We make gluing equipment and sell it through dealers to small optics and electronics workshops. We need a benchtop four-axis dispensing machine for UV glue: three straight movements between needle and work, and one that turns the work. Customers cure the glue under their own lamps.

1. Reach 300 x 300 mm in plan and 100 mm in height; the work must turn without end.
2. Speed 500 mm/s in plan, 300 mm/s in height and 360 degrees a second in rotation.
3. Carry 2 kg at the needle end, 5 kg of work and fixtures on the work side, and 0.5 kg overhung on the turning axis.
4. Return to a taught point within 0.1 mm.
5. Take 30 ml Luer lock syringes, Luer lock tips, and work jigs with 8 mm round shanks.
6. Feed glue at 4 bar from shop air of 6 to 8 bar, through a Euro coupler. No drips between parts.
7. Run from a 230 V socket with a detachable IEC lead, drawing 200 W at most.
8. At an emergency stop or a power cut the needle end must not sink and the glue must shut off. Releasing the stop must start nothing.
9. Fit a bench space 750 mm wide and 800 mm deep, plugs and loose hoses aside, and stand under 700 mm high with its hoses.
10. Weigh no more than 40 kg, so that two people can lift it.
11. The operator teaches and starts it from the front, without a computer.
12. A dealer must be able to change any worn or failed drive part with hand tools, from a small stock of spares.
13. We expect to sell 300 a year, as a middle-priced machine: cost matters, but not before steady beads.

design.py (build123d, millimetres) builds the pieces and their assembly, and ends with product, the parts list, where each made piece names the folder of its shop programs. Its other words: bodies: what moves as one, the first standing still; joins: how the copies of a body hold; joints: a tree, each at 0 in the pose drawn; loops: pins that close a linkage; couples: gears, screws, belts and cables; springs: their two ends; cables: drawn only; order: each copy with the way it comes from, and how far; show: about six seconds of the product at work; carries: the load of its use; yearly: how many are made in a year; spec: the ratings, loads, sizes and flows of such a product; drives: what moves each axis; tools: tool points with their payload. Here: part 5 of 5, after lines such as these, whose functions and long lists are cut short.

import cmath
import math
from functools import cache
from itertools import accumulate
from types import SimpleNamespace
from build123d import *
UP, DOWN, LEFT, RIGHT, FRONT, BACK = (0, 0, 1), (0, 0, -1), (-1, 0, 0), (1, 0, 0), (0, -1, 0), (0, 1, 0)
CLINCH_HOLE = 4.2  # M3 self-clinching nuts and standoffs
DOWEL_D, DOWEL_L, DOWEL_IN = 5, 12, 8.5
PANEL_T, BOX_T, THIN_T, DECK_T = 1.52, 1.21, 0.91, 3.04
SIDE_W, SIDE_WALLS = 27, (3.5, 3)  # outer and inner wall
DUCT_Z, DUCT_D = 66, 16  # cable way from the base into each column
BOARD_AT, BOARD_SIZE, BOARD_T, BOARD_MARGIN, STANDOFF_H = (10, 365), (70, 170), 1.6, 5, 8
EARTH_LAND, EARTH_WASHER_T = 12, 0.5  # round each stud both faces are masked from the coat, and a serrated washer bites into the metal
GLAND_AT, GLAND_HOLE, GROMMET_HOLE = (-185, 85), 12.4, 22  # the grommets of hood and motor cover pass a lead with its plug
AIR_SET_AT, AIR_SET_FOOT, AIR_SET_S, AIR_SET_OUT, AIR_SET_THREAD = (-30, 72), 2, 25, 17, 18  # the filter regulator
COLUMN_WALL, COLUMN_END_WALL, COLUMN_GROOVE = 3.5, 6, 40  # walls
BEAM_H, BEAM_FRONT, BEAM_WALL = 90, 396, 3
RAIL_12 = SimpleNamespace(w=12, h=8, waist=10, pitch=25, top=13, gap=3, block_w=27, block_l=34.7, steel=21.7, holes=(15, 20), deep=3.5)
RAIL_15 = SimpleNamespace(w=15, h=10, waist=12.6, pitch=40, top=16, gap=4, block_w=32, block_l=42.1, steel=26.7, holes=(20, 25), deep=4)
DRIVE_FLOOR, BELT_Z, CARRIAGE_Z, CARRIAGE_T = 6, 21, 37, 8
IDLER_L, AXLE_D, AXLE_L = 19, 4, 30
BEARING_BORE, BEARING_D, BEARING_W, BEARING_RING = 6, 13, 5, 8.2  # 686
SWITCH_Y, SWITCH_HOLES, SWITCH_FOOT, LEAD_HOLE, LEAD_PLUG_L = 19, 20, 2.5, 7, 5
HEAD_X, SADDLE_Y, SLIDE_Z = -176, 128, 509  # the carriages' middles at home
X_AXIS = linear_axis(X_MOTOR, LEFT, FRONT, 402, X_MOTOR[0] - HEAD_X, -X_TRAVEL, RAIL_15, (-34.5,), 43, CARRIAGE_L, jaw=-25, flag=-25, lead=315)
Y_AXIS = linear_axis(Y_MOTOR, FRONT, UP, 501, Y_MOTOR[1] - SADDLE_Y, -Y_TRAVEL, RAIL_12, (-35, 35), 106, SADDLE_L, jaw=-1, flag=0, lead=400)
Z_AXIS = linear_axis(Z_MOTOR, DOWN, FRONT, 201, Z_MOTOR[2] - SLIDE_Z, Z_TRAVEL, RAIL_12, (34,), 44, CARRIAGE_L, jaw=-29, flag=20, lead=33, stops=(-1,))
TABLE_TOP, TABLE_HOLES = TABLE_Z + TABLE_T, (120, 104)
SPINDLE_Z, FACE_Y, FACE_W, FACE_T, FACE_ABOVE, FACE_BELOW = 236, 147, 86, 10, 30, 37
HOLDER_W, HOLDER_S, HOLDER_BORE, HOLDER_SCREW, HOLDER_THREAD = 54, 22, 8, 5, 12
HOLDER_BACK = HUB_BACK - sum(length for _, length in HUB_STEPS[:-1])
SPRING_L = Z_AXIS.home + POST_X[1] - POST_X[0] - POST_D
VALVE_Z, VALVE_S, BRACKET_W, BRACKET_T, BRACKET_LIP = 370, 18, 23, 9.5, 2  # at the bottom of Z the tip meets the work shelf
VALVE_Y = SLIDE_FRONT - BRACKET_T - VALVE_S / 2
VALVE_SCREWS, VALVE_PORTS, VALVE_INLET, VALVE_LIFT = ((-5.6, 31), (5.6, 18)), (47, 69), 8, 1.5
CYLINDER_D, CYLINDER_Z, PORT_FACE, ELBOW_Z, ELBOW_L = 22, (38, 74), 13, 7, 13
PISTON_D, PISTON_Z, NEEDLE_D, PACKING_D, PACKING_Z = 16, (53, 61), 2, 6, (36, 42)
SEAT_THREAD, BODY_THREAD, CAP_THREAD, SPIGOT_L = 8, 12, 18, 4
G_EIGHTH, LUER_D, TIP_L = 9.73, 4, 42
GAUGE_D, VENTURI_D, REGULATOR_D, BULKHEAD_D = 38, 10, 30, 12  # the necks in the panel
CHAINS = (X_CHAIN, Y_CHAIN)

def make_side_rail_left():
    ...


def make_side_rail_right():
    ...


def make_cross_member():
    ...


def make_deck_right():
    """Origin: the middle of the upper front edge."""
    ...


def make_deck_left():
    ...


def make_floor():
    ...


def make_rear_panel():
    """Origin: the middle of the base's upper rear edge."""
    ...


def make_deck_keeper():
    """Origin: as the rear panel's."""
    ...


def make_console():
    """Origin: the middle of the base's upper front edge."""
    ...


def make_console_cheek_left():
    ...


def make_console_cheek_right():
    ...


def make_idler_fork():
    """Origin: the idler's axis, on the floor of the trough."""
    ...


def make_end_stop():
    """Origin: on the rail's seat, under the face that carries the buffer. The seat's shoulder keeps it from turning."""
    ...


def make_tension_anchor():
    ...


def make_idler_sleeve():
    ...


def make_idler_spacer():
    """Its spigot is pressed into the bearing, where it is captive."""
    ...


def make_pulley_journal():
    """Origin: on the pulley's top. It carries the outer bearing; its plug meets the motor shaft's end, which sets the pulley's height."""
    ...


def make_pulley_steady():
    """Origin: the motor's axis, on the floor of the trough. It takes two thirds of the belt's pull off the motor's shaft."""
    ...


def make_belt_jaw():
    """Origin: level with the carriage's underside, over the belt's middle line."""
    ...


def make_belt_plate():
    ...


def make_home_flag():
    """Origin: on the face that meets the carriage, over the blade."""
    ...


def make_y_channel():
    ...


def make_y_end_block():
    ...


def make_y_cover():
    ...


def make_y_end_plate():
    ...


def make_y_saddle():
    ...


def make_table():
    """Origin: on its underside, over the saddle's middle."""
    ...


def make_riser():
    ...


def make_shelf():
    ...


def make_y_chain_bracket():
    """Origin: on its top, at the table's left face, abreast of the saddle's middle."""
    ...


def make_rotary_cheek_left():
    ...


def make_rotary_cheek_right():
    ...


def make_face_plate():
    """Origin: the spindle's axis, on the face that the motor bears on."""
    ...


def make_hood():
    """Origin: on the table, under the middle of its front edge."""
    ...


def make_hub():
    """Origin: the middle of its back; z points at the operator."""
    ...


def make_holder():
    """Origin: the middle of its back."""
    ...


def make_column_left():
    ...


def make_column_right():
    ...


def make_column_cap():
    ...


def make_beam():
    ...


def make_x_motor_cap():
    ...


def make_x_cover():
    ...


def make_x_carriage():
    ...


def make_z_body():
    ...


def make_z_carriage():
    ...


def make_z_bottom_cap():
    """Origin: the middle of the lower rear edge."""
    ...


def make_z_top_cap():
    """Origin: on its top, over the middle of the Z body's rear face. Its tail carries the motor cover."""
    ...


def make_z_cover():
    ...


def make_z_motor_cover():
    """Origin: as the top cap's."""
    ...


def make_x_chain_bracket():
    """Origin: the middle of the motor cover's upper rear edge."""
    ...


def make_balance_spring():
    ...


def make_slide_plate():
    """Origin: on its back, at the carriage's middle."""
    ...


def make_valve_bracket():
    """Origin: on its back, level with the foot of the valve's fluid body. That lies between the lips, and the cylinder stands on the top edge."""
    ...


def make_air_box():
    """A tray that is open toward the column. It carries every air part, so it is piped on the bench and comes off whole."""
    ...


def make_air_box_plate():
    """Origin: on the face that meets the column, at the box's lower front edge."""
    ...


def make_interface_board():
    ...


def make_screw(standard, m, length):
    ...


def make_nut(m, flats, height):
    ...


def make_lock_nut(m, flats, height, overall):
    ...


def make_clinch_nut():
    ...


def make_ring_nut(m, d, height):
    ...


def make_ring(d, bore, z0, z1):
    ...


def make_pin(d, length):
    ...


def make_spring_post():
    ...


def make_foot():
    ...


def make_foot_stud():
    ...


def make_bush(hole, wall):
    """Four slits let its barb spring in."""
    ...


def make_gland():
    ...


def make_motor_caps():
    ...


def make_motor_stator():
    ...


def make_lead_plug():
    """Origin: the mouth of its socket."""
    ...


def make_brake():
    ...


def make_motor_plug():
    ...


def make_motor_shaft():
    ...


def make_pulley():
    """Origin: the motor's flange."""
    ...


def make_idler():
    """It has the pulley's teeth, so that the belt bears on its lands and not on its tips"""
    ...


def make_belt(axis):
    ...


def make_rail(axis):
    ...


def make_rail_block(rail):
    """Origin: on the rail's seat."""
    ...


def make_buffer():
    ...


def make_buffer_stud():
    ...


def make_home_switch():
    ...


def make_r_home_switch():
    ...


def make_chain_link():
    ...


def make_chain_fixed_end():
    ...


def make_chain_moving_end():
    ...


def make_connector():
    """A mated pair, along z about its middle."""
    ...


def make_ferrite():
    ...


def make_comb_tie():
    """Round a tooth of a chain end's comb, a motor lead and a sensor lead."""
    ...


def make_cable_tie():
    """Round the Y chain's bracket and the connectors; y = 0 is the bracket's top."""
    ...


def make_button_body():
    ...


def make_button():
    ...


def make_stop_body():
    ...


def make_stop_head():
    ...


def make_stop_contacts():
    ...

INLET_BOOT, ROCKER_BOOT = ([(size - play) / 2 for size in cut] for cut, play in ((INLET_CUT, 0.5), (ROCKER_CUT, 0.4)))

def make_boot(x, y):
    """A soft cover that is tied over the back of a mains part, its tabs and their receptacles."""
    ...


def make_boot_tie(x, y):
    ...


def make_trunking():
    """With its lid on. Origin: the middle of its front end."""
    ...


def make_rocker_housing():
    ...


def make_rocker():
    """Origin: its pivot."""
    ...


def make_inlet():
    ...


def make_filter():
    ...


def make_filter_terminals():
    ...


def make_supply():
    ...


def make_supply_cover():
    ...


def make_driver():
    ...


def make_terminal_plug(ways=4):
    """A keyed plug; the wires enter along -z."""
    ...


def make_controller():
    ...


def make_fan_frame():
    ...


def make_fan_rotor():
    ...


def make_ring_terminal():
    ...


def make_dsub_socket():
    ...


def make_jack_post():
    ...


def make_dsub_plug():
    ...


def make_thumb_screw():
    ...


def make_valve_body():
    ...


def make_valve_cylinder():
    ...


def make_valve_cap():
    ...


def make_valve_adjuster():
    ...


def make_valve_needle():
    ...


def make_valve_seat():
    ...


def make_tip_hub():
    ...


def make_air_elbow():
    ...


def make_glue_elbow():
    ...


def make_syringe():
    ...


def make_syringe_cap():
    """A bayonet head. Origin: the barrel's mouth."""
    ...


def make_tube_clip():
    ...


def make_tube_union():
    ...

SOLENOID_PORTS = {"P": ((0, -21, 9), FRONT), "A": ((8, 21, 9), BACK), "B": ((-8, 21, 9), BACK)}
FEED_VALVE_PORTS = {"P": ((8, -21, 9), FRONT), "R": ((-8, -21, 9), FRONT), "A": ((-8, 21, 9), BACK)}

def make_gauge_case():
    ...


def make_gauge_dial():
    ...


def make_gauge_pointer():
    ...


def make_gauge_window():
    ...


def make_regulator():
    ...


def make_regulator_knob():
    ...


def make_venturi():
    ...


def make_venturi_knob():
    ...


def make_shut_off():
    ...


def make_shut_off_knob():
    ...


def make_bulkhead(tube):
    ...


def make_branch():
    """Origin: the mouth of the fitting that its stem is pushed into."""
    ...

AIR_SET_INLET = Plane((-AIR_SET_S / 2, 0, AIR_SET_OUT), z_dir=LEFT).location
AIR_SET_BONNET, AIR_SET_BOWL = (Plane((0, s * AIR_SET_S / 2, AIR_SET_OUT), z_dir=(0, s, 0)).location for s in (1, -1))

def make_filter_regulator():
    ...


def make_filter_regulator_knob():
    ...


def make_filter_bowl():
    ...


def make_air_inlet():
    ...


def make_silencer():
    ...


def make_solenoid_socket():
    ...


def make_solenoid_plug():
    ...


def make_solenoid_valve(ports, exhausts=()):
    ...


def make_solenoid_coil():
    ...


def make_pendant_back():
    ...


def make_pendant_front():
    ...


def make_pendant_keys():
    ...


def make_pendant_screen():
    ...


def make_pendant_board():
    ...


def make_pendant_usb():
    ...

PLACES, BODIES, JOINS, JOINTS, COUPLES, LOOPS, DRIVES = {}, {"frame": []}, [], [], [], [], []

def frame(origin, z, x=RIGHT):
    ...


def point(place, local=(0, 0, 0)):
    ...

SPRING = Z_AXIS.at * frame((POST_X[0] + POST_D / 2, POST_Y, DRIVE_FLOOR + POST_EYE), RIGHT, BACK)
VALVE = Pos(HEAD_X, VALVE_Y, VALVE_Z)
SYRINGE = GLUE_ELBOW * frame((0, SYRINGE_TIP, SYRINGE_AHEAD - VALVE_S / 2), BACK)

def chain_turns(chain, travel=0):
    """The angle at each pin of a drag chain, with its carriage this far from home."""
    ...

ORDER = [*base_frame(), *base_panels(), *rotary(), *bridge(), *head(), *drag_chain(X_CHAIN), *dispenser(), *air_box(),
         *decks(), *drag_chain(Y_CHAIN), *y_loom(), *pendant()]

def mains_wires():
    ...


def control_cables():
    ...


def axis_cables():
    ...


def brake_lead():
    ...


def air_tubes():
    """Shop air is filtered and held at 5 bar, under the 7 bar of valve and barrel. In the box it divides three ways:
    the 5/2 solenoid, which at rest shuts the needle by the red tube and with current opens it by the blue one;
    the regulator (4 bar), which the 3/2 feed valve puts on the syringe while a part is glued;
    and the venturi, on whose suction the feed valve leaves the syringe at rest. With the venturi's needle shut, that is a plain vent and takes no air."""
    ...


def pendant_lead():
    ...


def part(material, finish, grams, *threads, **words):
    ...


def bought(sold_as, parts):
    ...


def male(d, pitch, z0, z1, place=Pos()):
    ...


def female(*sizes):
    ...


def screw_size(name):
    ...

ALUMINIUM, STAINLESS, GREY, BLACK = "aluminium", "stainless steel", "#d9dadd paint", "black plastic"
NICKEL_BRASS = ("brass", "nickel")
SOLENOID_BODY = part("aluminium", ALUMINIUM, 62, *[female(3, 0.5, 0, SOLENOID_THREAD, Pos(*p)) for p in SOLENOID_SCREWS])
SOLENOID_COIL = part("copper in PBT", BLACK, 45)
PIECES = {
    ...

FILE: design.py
    **bought("air-worked needle dispensing valve, double-acting cylinder 16 mm bore, 7 bar", {
        "Valve body": part("stainless steel 303", STAINLESS, 88, female(G_EIGHTH, 0.907, 0, -5.5, frame((0, -VALVE_S / 2, VALVE_INLET), FRONT)),
                           female(SEAT_THREAD, 0.5, 0, SPIGOT_L - 1), male(BODY_THREAD, 0.75, CYLINDER_Z[0], PACKING_Z[1])),
        "Valve cylinder": part("aluminium", "#1668b3 paint", 22, *[female(5, 0.8, 0, -4, frame((0, -PORT_FACE, z), FRONT)) for z in VALVE_PORTS],
                               female(BODY_THREAD, 0.75, CYLINDER_Z[0], PACKING_Z[1]), male(CAP_THREAD, 0.5, 0, SPIGOT_L, Pos(Z=CYLINDER_Z[1]))),
        "Valve cap": part("aluminium", "#1668b3 paint", 4, female(CAP_THREAD, 0.5, 0, SPIGOT_L, Pos(Z=CYLINDER_Z[1])), female(5, 0.5, 7, SPIGOT_L, Pos(Z=CYLINDER_Z[1]))),
        "Valve adjuster": part("stainless steel 303", STAINLESS, 15, male(5, 0.5, 7, -3, Pos(Z=CYLINDER_Z[1]))),
        "Valve packing": part("rubber FKM", "black rubber", 0.3), "Valve seat": part("stainless steel 303", STAINLESS, 10, male(SEAT_THREAD, 0.5, 0, SPIGOT_L - 1)),
        "Valve spring": part("stainless spring steel 301", STAINLESS, 1), "Valve needle": part("stainless steel 303", STAINLESS, 13),
        "Valve piston ring": part("rubber NBR", "black rubber", 0.2)}),
    **bought("push-in mini elbow M5, 6 mm tube, 10 bar", {"Air elbow": part("brass and PBT", BLACK, 3, male(5, 0.8, 0, -3.5))}),
    **bought("brass elbow G1/8 to female Luer lock", {"Glue elbow": part("brass", "brass", 36, male(G_EIGHTH, 0.907, 0, -5))}),
    **bought("dispensing tip 20 gauge, Luer lock", {"Tip hub": part("PP", "#8fa6ad plastic", 0.2), "Tip cannula": part("stainless steel 304", STAINLESS, 0.05)}),
    **bought("syringe barrel 30 ml, Luer lock, amber", {"Syringe": part("PP", "#b5651d plastic", 12)}),
    **bought("bayonet air head for a 30 ml syringe, 4 mm tube", {"Syringe cap": part("acetal (POM)", "#17834a plastic", 13)}),
    **bought("screw-on tube clip with two eyes", {"Tube clip": part("PA6", "white plastic", 1.7)}),
    **bought("push-in straight union, 4 mm tube, 10 bar", {"Tube union": part("PBT", "#6f9fd0 plastic", 3)}),

    **bought("panel pressure gauge 40, 0 to 10 bar, 4 mm push-in", {
        "Gauge case": part("stainless steel 304", "chrome", 62, male(GAUGE_D, 1, 0, -20)), "Gauge dial": part("aluminium", "white paint", 1.5),
        "Gauge pointer": part("aluminium", "black paint", 0.07), "Gauge window": part("PC", "clear", 1.1),
        "Gauge nut": part("PA6", BLACK, 2, female(GAUGE_D, 1, 0, 5))}),
    **bought("panel air regulator 0.5 to 8 bar, relieving, push-to-lock knob, through port", {
        "Regulator": part("die-cast aluminium", ALUMINIUM, 150, male(REGULATOR_D, 1.5, 0, 9)), "Regulator knob": part("acetal (POM)", BLACK, 9),
        "Regulator nut": part("acetal (POM)", BLACK, 3, female(REGULATOR_D, 1.5, 0, 8))}),
    **bought("suck-back venturi with needle valve, panel mounting", {
        "Venturi": part("aluminium", ALUMINIUM, 35, male(VENTURI_D, 1, 0, 10)), "Venturi knob": part("aluminium", "black paint", 2),
        "Venturi nut": part("brass", "black paint", 3, female(VENTURI_D, 1, 0, 4))}),
    **bought("panel shut-off valve, 3/2, venting its outlet, 4 mm tube, 10 bar", {
        "Shut-off": part("PBT", BLACK, 14, male(BULKHEAD_D, 1, 0, 19)), "Shut-off knob": part("acetal (POM)", BLACK, 1.2),
        "Shut-off nut": part(*NICKEL_BRASS, 2, female(BULKHEAD_D, 1, 0, 3))}),
    **{f"Bulkhead {tube} mm": {"bought": f"push-in bulkhead union M12, {tube} to 4 mm tube, 10 bar", **part(*NICKEL_BRASS, 18, male(BULKHEAD_D, 1, 0, -12))} for tube in (4, 6)},
    **bought("air filter regulator 0.5 to 6 bar, relieving, 5 um, G1/8 to 6 mm tube, inlet to 10 bar", {
        "Filter regulator": part("die-cast aluminium", ALUMINIUM, 55, female(G_EIGHTH, 0.907, 0, -8, AIR_SET_INLET),
                                 *[female(AIR_SET_THREAD, 1, 0, -SPIGOT_L, at) for at in (AIR_SET_BONNET, AIR_SET_BOWL)]),
        "Filter regulator knob": part("acetal (POM)", BLACK, 12, male(AIR_SET_THREAD, 1, 0, -SPIGOT_L, AIR_SET_BONNET)),
        "Filter bowl": part("PC", "clear", 7, male(AIR_SET_THREAD, 1, 0, -SPIGOT_L, AIR_SET_BOWL))}),
    **bought("Euro coupler nipple G1/8, 10 bar", {"Air inlet": part(*NICKEL_BRASS, 22, male(G_EIGHTH, 0.907, 0, -7))}),
    **bought("push-in Y fitting with stem, 4 mm tube, 10 bar", {"Air branch": part("PBT", BLACK, 3)}),
    **bought("plug-in air silencer 6 mm", {"Silencer": part("HDPE", "white plastic", 0.7)}),
    **bought("5/2 solenoid air valve 24 V 2.5 W, 4 mm push-in, with two exhaust silencers", {"Solenoid valve": SOLENOID_BODY, "Solenoid coil": SOLENOID_COIL}),
    **bought("3/2 direct-acting solenoid air valve 24 V 2.5 W, vacuum to 7 bar, 4 mm push-in", {"Feed valve": SOLENOID_BODY, "Feed valve coil": SOLENOID_COIL}),
    **bought("round panel socket M12, 4 pins, 5 A", {
        "Solenoid socket": part("zinc alloy", "nickel", 6, male(BULKHEAD_D, 1, 0, -8), male(BULKHEAD_D, 1, 2, 7))}),
    **bought("round cable plug M12, 4 contacts, 5 A", {"Solenoid plug": part("zinc alloy", "nickel", 12, female(BULKHEAD_D, 1, 2.5, 7))}),
}



WORK_AT = {"X": -HEAD_X, "Y": VALVE_Y - HOLDER_BACK + HOLDER_S + 16, "Z": SPINDLE_Z + HOLDER_BORE / 2 + 1 + TIP_L - VALVE_Z}


def traverse(start, end, seconds, steps=40):
    """X and Y move together between two shares of the way, and each drag chain rolls with its axis."""
    moves = []
    for k in range(1, steps + 1):
        move = {}
        for chain in CHAINS:
            travel = move[chain.name] = round(WORK_AT[chain.name] * (start + (end - start) * k / steps), 2)
            turns = list(enumerate(zip(chain_turns(chain, travel), chain_turns(chain)), 1))
            move |= {f"{chain.name} link {n}": round(now - home, 3) for n, (now, home) in turns[chain.lying:]}
        moves.append({"move": move, "seconds": seconds / steps, "steady": True})
    return moves


SHOW = [*traverse(0, 1, 1.4),
        {"move": {"Z": WORK_AT["Z"]}, "seconds": 0.6},
        {"move": {"valve": VALVE_LIFT}, "seconds": 0.1},
        {"move": {"R": 360}, "seconds": 2, "steady": True},
        {"move": {"valve": 0}, "seconds": 0.1},
        {"move": {"Z": 0}, "seconds": 0.6},
        *traverse(1, 0, 1.4)]


def copies(name, piece):
    return [place * piece for place in PLACES[name]]


def screws(name):
    return copies(name, make_screw(*screw_size(name)))


if __name__ == "__main__":
    assembly = Compound(children=[
        *copies("Side rail left", make_side_rail_left()),  # Side rail left
        *copies("Side rail right", make_side_rail_right()),  # Side rail right
        *copies("Cross member", make_cross_member()),  # Cross member
        *copies("Y channel", make_y_channel()),  # Y channel
        *copies("End stop", make_end_stop()),  # End stop
        *copies("Idler", make_idler()),  # Idler
        *copies("Idler sleeve", make_idler_sleeve()),  # Idler sleeve
        *copies("Idler spacer", make_idler_spacer()),  # Idler spacer
        *copies("Idler fork", make_idler_fork()),  # Idler fork
        *copies("Pulley journal", make_pulley_journal()),  # Pulley journal
        *copies("Pulley steady", make_pulley_steady()),  # Pulley steady
        *copies("Belt jaw", make_belt_jaw()),  # Belt jaw
        *copies("Belt plate", make_belt_plate()),  # Belt plate
        *copies("Tension anchor", make_tension_anchor()),  # Tension anchor
        *copies("Y saddle", make_y_saddle()),  # Y saddle
        *copies("Home flag", make_home_flag()),  # Home flag
        *copies("Deck left", make_deck_left()),  # Deck left
        *copies("Deck right", make_deck_right()),  # Deck right
        *copies("Y end block", make_y_end_block()),  # Y end block
        *copies("Y end plate", make_y_end_plate()),  # Y end plate
        *copies("Y cover", make_y_cover()),  # Y cover
        *copies("Floor", make_floor()),  # Floor
        *copies("Interface board", make_interface_board()),  # Interface board
        *copies("Rear panel", make_rear_panel()),  # Rear panel
        *copies("Deck keeper", make_deck_keeper()),  # Deck keeper
        *copies("Console cheek left", make_console_cheek_left()),  # Console cheek left
        *copies("Console cheek right", make_console_cheek_right()),  # Console cheek right
        *copies("Console", make_console()),  # Console
        *copies("Face plate", make_face_plate()),  # Face plate
        *copies("Hub", make_hub()),  # Hub
        *copies("Holder", make_holder()),  # Holder
        *copies("Rotary cheek left", make_rotary_cheek_left()),  # Rotary cheek left
        *copies("Rotary cheek right", make_rotary_cheek_right()),  # Rotary cheek right
        *copies("Table", make_table()),  # Table
        *copies("Riser", make_riser()),  # Riser
        *copies("Shelf", make_shelf()),  # Shelf
        *copies("Hood", make_hood()),  # Hood
        *copies("Y chain bracket", make_y_chain_bracket()),  # Y chain bracket
        *copies("Beam", make_beam()),  # Beam
        *copies("X carriage", make_x_carriage()),  # X carriage
        *copies("X motor cap", make_x_motor_cap()),  # X motor cap
        *copies("Column left", make_column_left()),  # Column left
        *copies("Column right", make_column_right()),  # Column right
        *copies("Column cap", make_column_cap()),  # Column cap
        *copies("X cover", make_x_cover()),  # X cover
        *copies("Z body", make_z_body()),  # Z body
        *copies("Z carriage", make_z_carriage()),  # Z carriage
        *copies("Balance spring", make_balance_spring()),  # Balance spring
        *copies("Z bottom cap", make_z_bottom_cap()),  # Z bottom cap
        *copies("Z top cap", make_z_top_cap()),  # Z top cap
        *copies("Z cover", make_z_cover()),  # Z cover
        *copies("Z motor cover", make_z_motor_cover()),  # Z motor cover
        *copies("X chain bracket", make_x_chain_bracket()),  # X chain bracket
        *copies("Slide plate", make_slide_plate()),  # Slide plate
        *copies("Valve bracket", make_valve_bracket()),  # Valve bracket
        *copies("Air box", make_air_box()),  # Air box
        *copies("Air box plate", make_air_box_plate()),  # Air box plate
        *copies("Outlet bush", make_bush(DUCT_D, BEAM_WALL)),  # Outlet bush
        *copies("Earth terminal", make_ring_terminal()),  # Earth terminal
        *copies("Serrated washer", make_ring(8, 4.3, 0, EARTH_WASHER_T)),  # Serrated washer
        *copies("Mains trunking", make_trunking()),  # Mains trunking
        *copies("Lead bush", make_bush(LEAD_HOLE, DRIVE_FLOOR)),  # Lead bush
        *copies("Home switch", make_home_switch()),  # Home switch
        *copies("Y rail", make_rail(Y_AXIS)),  # Y rail
        *copies("Rail block 12", make_rail_block(RAIL_12)),  # Rail block 12
        *copies("Buffer", make_buffer()),  # Buffer
        *copies("Buffer stud", make_buffer_stud()),  # Buffer stud
        *copies("Motor caps", make_motor_caps()),  # Motor caps
        *copies("Motor stator", make_motor_stator()),  # Motor stator
        *copies("Motor shaft", make_motor_shaft()),  # Motor shaft
        *copies("Motor plug", make_motor_plug()),  # Motor plug
        *copies("Brake motor caps", make_motor_caps()),  # Brake motor caps
        *copies("Brake motor stator", make_motor_stator()),  # Brake motor stator
        *copies("Brake motor shaft", make_motor_shaft()),  # Brake motor shaft
        *copies("Brake", make_brake()),  # Brake
        *copies("Brake plug", make_lead_plug()),  # Brake plug
        *copies("Sensor plug", make_lead_plug()),  # Sensor plug
        *copies("Bearing outer ring", make_ring(BEARING_D, BEARING_RING + 0.1, 0, BEARING_W)),  # Bearing outer ring
        *copies("Bearing inner ring", make_ring(BEARING_RING, BEARING_BORE, 0, BEARING_W)),  # Bearing inner ring
        *copies("Y belt", make_belt(Y_AXIS)),  # Y belt
        *copies("Idler axle", make_pin(AXLE_D, AXLE_L)),  # Idler axle
        *copies("Dowel", make_pin(DOWEL_D, DOWEL_L)),  # Dowel
        *copies("Pulley", make_pulley()),  # Pulley
        *copies("Lock nut M4", make_lock_nut(4, 7, 3.2, 5)),  # Lock nut M4
        *copies("Standoff", make_ring(CLINCH_HOLE, 3, 0, STANDOFF_H)),  # Standoff
        *copies("Clinch nut", make_clinch_nut()),  # Clinch nut
        *copies("Foot", make_foot()),  # Foot
        *copies("Foot stud", make_foot_stud()),  # Foot stud
        *copies("Lock nut M8", make_lock_nut(8, 13, 6.8, 9.2)),  # Lock nut M8
        *copies("Power supply", make_supply()),  # Power supply
        *copies("Power supply cover", make_supply_cover()),  # Power supply cover
        *copies("Mains filter", make_filter()),  # Mains filter
        *copies("Filter terminals", make_filter_terminals()),  # Filter terminals
        *copies("Stepper driver", make_driver()),  # Stepper driver
        *copies("Driver plug", make_terminal_plug()),  # Driver plug
        *copies("Controller", make_controller()),  # Controller
        *copies("Controller plug", make_terminal_plug()),  # Controller plug
        *copies("Home plug", make_terminal_plug(3)),  # Home plug
        *copies("Signal plug", make_terminal_plug(6)),  # Signal plug
        *copies("Mains inlet", make_inlet()),  # Mains inlet
        *copies("Inlet boot", make_boot(*INLET_BOOT)),  # Inlet boot
        *copies("Inlet boot tie", make_boot_tie(*INLET_BOOT)),  # Inlet boot tie
        *copies("Gland", make_gland()),  # Gland
        *copies("Gland nut", make_nut(BULKHEAD_D, 18, 5)),  # Gland nut
        *copies("Air inlet", make_air_inlet()),  # Air inlet
        *copies("Filter regulator", make_filter_regulator()),  # Filter regulator
        *copies("Filter regulator knob", make_filter_regulator_knob()),  # Filter regulator knob
        *copies("Filter bowl", make_filter_bowl()),  # Filter bowl
        *copies("Thin nut M12", make_nut(12, 18, 6)),  # Thin nut M12
        *copies("Fan frame", make_fan_frame()),  # Fan frame
        *copies("Fan rotor", make_fan_rotor()),  # Fan rotor
        *copies("Button body", make_button_body()),  # Button body
        *copies("Button lamp ring", make_ring(17, 12.5, -2, 1.9)),  # Button lamp ring
        *copies("Button", make_button()),  # Button
        *copies("Button nut", make_nut(19, 22, 3)),  # Button nut
        *copies("Button ring", make_ring(17, 12.5, -2, 1.9)),  # Button ring
        *copies("Stop body", make_stop_body()),  # Stop body
        *copies("Stop head", make_stop_head()),  # Stop head
        *copies("Stop nut", make_ring_nut(16, 20, 4)),  # Stop nut
        *copies("Stop contacts", make_stop_contacts()),  # Stop contacts
        *copies("Rocker housing", make_rocker_housing()),  # Rocker housing
        *copies("Rocker", make_rocker()),  # Rocker
        *copies("Rocker boot", make_boot(*ROCKER_BOOT)),  # Rocker boot
        *copies("Rocker boot tie", make_boot_tie(*ROCKER_BOOT)),  # Rocker boot tie
        *copies("D-sub socket", make_dsub_socket()),  # D-sub socket
        *copies("Jack post", make_jack_post()),  # Jack post
        *copies("R home switch", make_r_home_switch()),  # R home switch
        *copies("Panel bush", make_bush(GROMMET_HOLE, BOX_T)),  # Panel bush
        *copies("Chain fixed end", make_chain_fixed_end()),  # Chain fixed end
        *copies("Chain moving end", make_chain_moving_end()),  # Chain moving end
        *copies("Comb tie", make_comb_tie()),  # Comb tie
        *copies("Chain link", make_chain_link()),  # Chain link
        *copies("Inline connector", make_connector()),  # Inline connector
        *copies("Cable tie", make_cable_tie()),  # Cable tie
        *copies("Ferrite", make_ferrite()),  # Ferrite
        *copies("X rail", make_rail(X_AXIS)),  # X rail
        *copies("Rail block 15", make_rail_block(RAIL_15)),  # Rail block 15
        *copies("X belt", make_belt(X_AXIS)),  # X belt

        *copies("Short duct bush", make_bush(DUCT_D, COLUMN_WALL)),  # Short duct bush
        *copies("Channel bush", make_bush(DUCT_D, DRIVE_FLOOR)),  # Channel bush
        *copies("Long duct bush", make_bush(DUCT_D, COLUMN_WALL + SIDE_WALLS[0])),  # Long duct bush
        *copies("Z rail", make_rail(Z_AXIS)),  # Z rail
        *copies("Z belt", make_belt(Z_AXIS)),  # Z belt
        *copies("Spring post", make_spring_post()),  # Spring post
        *copies("Tube clip", make_tube_clip()),  # Tube clip
        *copies("Tube union", make_tube_union()),  # Tube union
        *copies("Lock nut M3", make_lock_nut(3, 5.5, 2.4, 4)),  # Lock nut M3
        *copies("Valve body", make_valve_body()),  # Valve body
        *copies("Valve cylinder", make_valve_cylinder()),  # Valve cylinder
        *copies("Valve cap", make_valve_cap()),  # Valve cap
        *copies("Valve adjuster", make_valve_adjuster()),  # Valve adjuster
        *copies("Valve packing", make_ring(PACKING_D, NEEDLE_D - 0.8, *PACKING_Z)),  # Valve packing
        *copies("Valve seat", make_valve_seat()),  # Valve seat
        *copies("Valve spring", make_ring(12, 10, 0, CYLINDER_Z[1] + SPIGOT_L - PISTON_Z[1])),  # Valve spring
        *copies("Valve needle", make_valve_needle()),  # Valve needle
        *copies("Valve piston ring", make_ring(PISTON_D + 0.5, PISTON_D - 3, sum(PISTON_Z) / 2 - 1, sum(PISTON_Z) / 2 + 1)),  # Valve piston ring
        *copies("Air elbow", make_air_elbow()),  # Air elbow
        *copies("Glue elbow", make_glue_elbow()),  # Glue elbow
        *copies("Tip hub", make_tip_hub()),  # Tip hub
        *copies("Tip cannula", make_ring(0.9, 0.6, -TIP_L, -22)),  # Tip cannula
        *copies("Syringe", make_syringe()),  # Syringe
        *copies("Syringe cap", make_syringe_cap()),  # Syringe cap
        *copies("Bulkhead 6 mm", make_bulkhead(6)),  # Bulkhead 6 mm
        *copies("Bulkhead 4 mm", make_bulkhead(4)),  # Bulkhead 4 mm
        *copies("Solenoid socket", make_solenoid_socket()),  # Solenoid socket
        *copies("Silencer", make_silencer()),  # Silencer
        *copies("Gauge case", make_gauge_case()),  # Gauge case
        *copies("Gauge dial", make_gauge_dial()),  # Gauge dial
        *copies("Gauge pointer", make_gauge_pointer()),  # Gauge pointer
        *copies("Gauge window", make_gauge_window()),  # Gauge window
        *copies("Gauge nut", make_ring_nut(GAUGE_D, 44, 5)),  # Gauge nut
        *copies("Shut-off", make_shut_off()),  # Shut-off
        *copies("Shut-off nut", make_nut(BULKHEAD_D, 15, 3)),  # Shut-off nut
        *copies("Shut-off knob", make_shut_off_knob()),  # Shut-off knob
        *copies("Venturi", make_venturi()),  # Venturi
        *copies("Venturi nut", make_nut(VENTURI_D, 13, 4)),  # Venturi nut
        *copies("Venturi knob", make_venturi_knob()),  # Venturi knob
        *copies("Regulator", make_regulator()),  # Regulator
        *copies("Regulator nut", make_ring_nut(REGULATOR_D, 37, 8)),  # Regulator nut
        *copies("Regulator knob", make_regulator_knob()),  # Regulator knob
        *copies("Air branch", make_branch()),  # Air branch
        *copies("Feed valve", make_solenoid_valve(FEED_VALVE_PORTS)),  # Feed valve
        *copies("Feed valve coil", make_solenoid_coil()),  # Feed valve coil
        *copies("Solenoid valve", make_solenoid_valve(SOLENOID_PORTS, exhausts=(-12, 12))),  # Solenoid valve
        *copies("Solenoid coil", make_solenoid_coil()),  # Solenoid coil
        *copies("Solenoid plug", make_solenoid_plug()),  # Solenoid plug
        *copies("Pendant back", make_pendant_back()),  # Pendant back
        *copies("Pendant front", make_pendant_front()),  # Pendant front
        *copies("Pendant board", make_pendant_board()),  # Pendant board
        *copies("Pendant keys", make_pendant_keys()),  # Pendant keys
        *copies("Pendant screen", make_pendant_screen()),  # Pendant screen
        *copies("Pendant socket", make_dsub_socket()),  # Pendant socket
        *copies("Pendant jack post", make_jack_post()),  # Pendant jack post
        *copies("Pendant USB", make_pendant_usb()),  # Pendant USB
        *copies("D-sub plug", make_dsub_plug()),  # D-sub plug
        *copies("Thumb screw", make_thumb_screw()),  # Thumb screw
        *screws("Countersunk screw M3x12"),  # Countersunk screw M3x12
        *screws("Countersunk screw M5x16"),  # Countersunk screw M5x16
        *screws("Hexagon screw M4x20"),  # Hexagon screw M4x20
        *screws("Set screw M3x4"),  # Set screw M3x4
        *screws("Set screw M3x20"),  # Set screw M3x20
        *screws("Set screw M4x4"),  # Set screw M4x4
        *screws("Set screw M4x5"),  # Set screw M4x5
        *screws("Set screw M4x8"),  # Set screw M4x8
        *screws("Set screw M4x20"),  # Set screw M4x20
        *screws("Cap screw M3x8"),  # Cap screw M3x8
        *screws("Cap screw M3x10"),  # Cap screw M3x10
        *screws("Cap screw M3x12"),  # Cap screw M3x12
        *screws("Cap screw M3x35"),  # Cap screw M3x35
        *screws("Cap screw M4x10"),  # Cap screw M4x10
        *screws("Cap screw M4x16"),  # Cap screw M4x16
        *screws("Cap screw M4x25"),  # Cap screw M4x25
        *screws("Cap screw M4x30"),  # Cap screw M4x30
        *screws("Cap screw M5x12"),  # Cap screw M5x12
        *screws("Cap screw M5x16"),  # Cap screw M5x16
        *screws("Cap screw M5x25"),  # Cap screw M5x25
        *screws("Cap screw M6x12"),  # Cap screw M6x12
        *screws("Button screw M3x4"),  # Button screw M3x4
        *screws("Button screw M3x6"),  # Button screw M3x6
        *screws("Button screw M3x8"),  # Button screw M3x8
        *screws("Button screw M3x10"),  # Button screw M3x10
        *screws("Button screw M3x16"),  # Button screw M3x16
        *screws("Button screw M4x5"),  # Button screw M4x5
        *screws("Button screw M4x8"),  # Button screw M4x8
        *screws("Button screw M4x10"),  # Button screw M4x10
        *screws("Button screw M4x12"),  # Button screw M4x12
    ])

product = {
    "name": "Four-axis UV glue dispensing robot",
    "yearly": 300,
    "pieces": PIECES,
    "bodies": BODIES,
    "joins": JOINS,
    "joints": JOINTS,
    "couples": COUPLES,
    "loops": LOOPS,
    "springs": [{"copy": "Balance spring-1", "from": ["head", point(SPRING)], "to": ["slide", point(SPRING, (0, 0, SPRING_L))]},
                {"copy": "Valve spring-1", "from": ["slide", point(VALVE, (0, 0, CYLINDER_Z[1] + SPIGOT_L))], "to": ["needle", point(VALVE, (0, 0, PISTON_Z[1]))]}],
    "drives": DRIVES + [{"joint": "valve", "by": ["Valve cylinder-1", "Valve needle-1"], "rated": 80, "peak": 120, "speed": 100}],
    "tools": [{"on": "Slide plate-1", "at": point(VALVE, (0, 0, -TIP_L)), "payload_kg": 2},
              {"on": "Holder-1", "at": [0, HOLDER_BACK - HOLDER_S, SPINDLE_Z], "payload_kg": 0.5},
              {"on": "Table-1", "at": [0, SADDLE_Y, TABLE_TOP], "payload_kg": 5}],
    # Mains, 230 V 1.2 A: inlet with a slow 2.5 A fuse, two-pole rocker, filter, power supply; the wires lie in their own trunking.
    #   The inlet's earth is the lowest lug on its stud; wires go on from it to supply, filter, console, rear panel, both decks and the rear cross member.
    # 24 V, 8.8 A, from the supply to the interface board, which feeds the controller (0.3 A with its sensors) and the fan (0.1 A) through a 1.1 A fuse.
    # Held 24 V, 0.5 A, behind a 2 A fuse, one contact of the stop button and a relay that only the reset button pulls in and that then holds itself:
    #   the Z brake (0.25 A, through the X chain) and the two solenoids (0.1 A each, by the black lead), each by its transistor, behind 0.5 A fuses.
    #   So a stop shuts the brake and the needle and takes the pressure off the syringe, and releasing the mushroom starts nothing.
    # Switched 24 V, 6 A, for four stepper drivers (1.5 A each from the rail, 2.8 A a phase): charged through 10 ohm at a reset,
    #   then closed by the power relay (16 A DC), whose coil hangs on the held rail. The controller reads this rail back, and won't enable
    #   the drivers again if it outlasts a stop. It frees the brake only while the Z driver is enabled.
    # Motors, four cores of 0.5 mm2 from their drivers: Y straight, X up the right column,
    #   Z up the left column and through the X chain, R through the Y chain and its connector.
    # Home switches (24 V 15 mA, three cores) have a three-way plug each on the controller: Y straight, X down the left column, Z and R beside their motor leads.
    # The start and purge buttons, the start lamps (24 V 15 mA) and the pendant (5 V 0.2 A) go to the controller, which sends step, direction and enable;
    #   the stop's second contact makes it disable the drivers. Six cores join it to the board: needle, feed, brake, rail read-back, reset and 0 V.
    "cables": [*mains_wires(), *control_cables(), *axis_cables(), brake_lead(), *air_tubes(), pendant_lead()],
    "order": ORDER,
    "show": SHOW,
    "carries": [{"on": ["Table-1"], "newtons": 50}, {"on": ["Slide plate-1"], "newtons": 20}, {"on": ["Holder-1"], "newtons": 5}],
    "spec": {"grams": 36400,
             "volts": 230, "watts": 200,
             "flows": [{"of": "glue", "bar": 4, "in": point(SYRINGE, (0, 0, 4)), "out": point(VALVE, (0, 0, -18)),
                        "open": {"valve": VALVE_LIFT}, "shut": {"valve": 0}, "bore": 0.6}]},
}
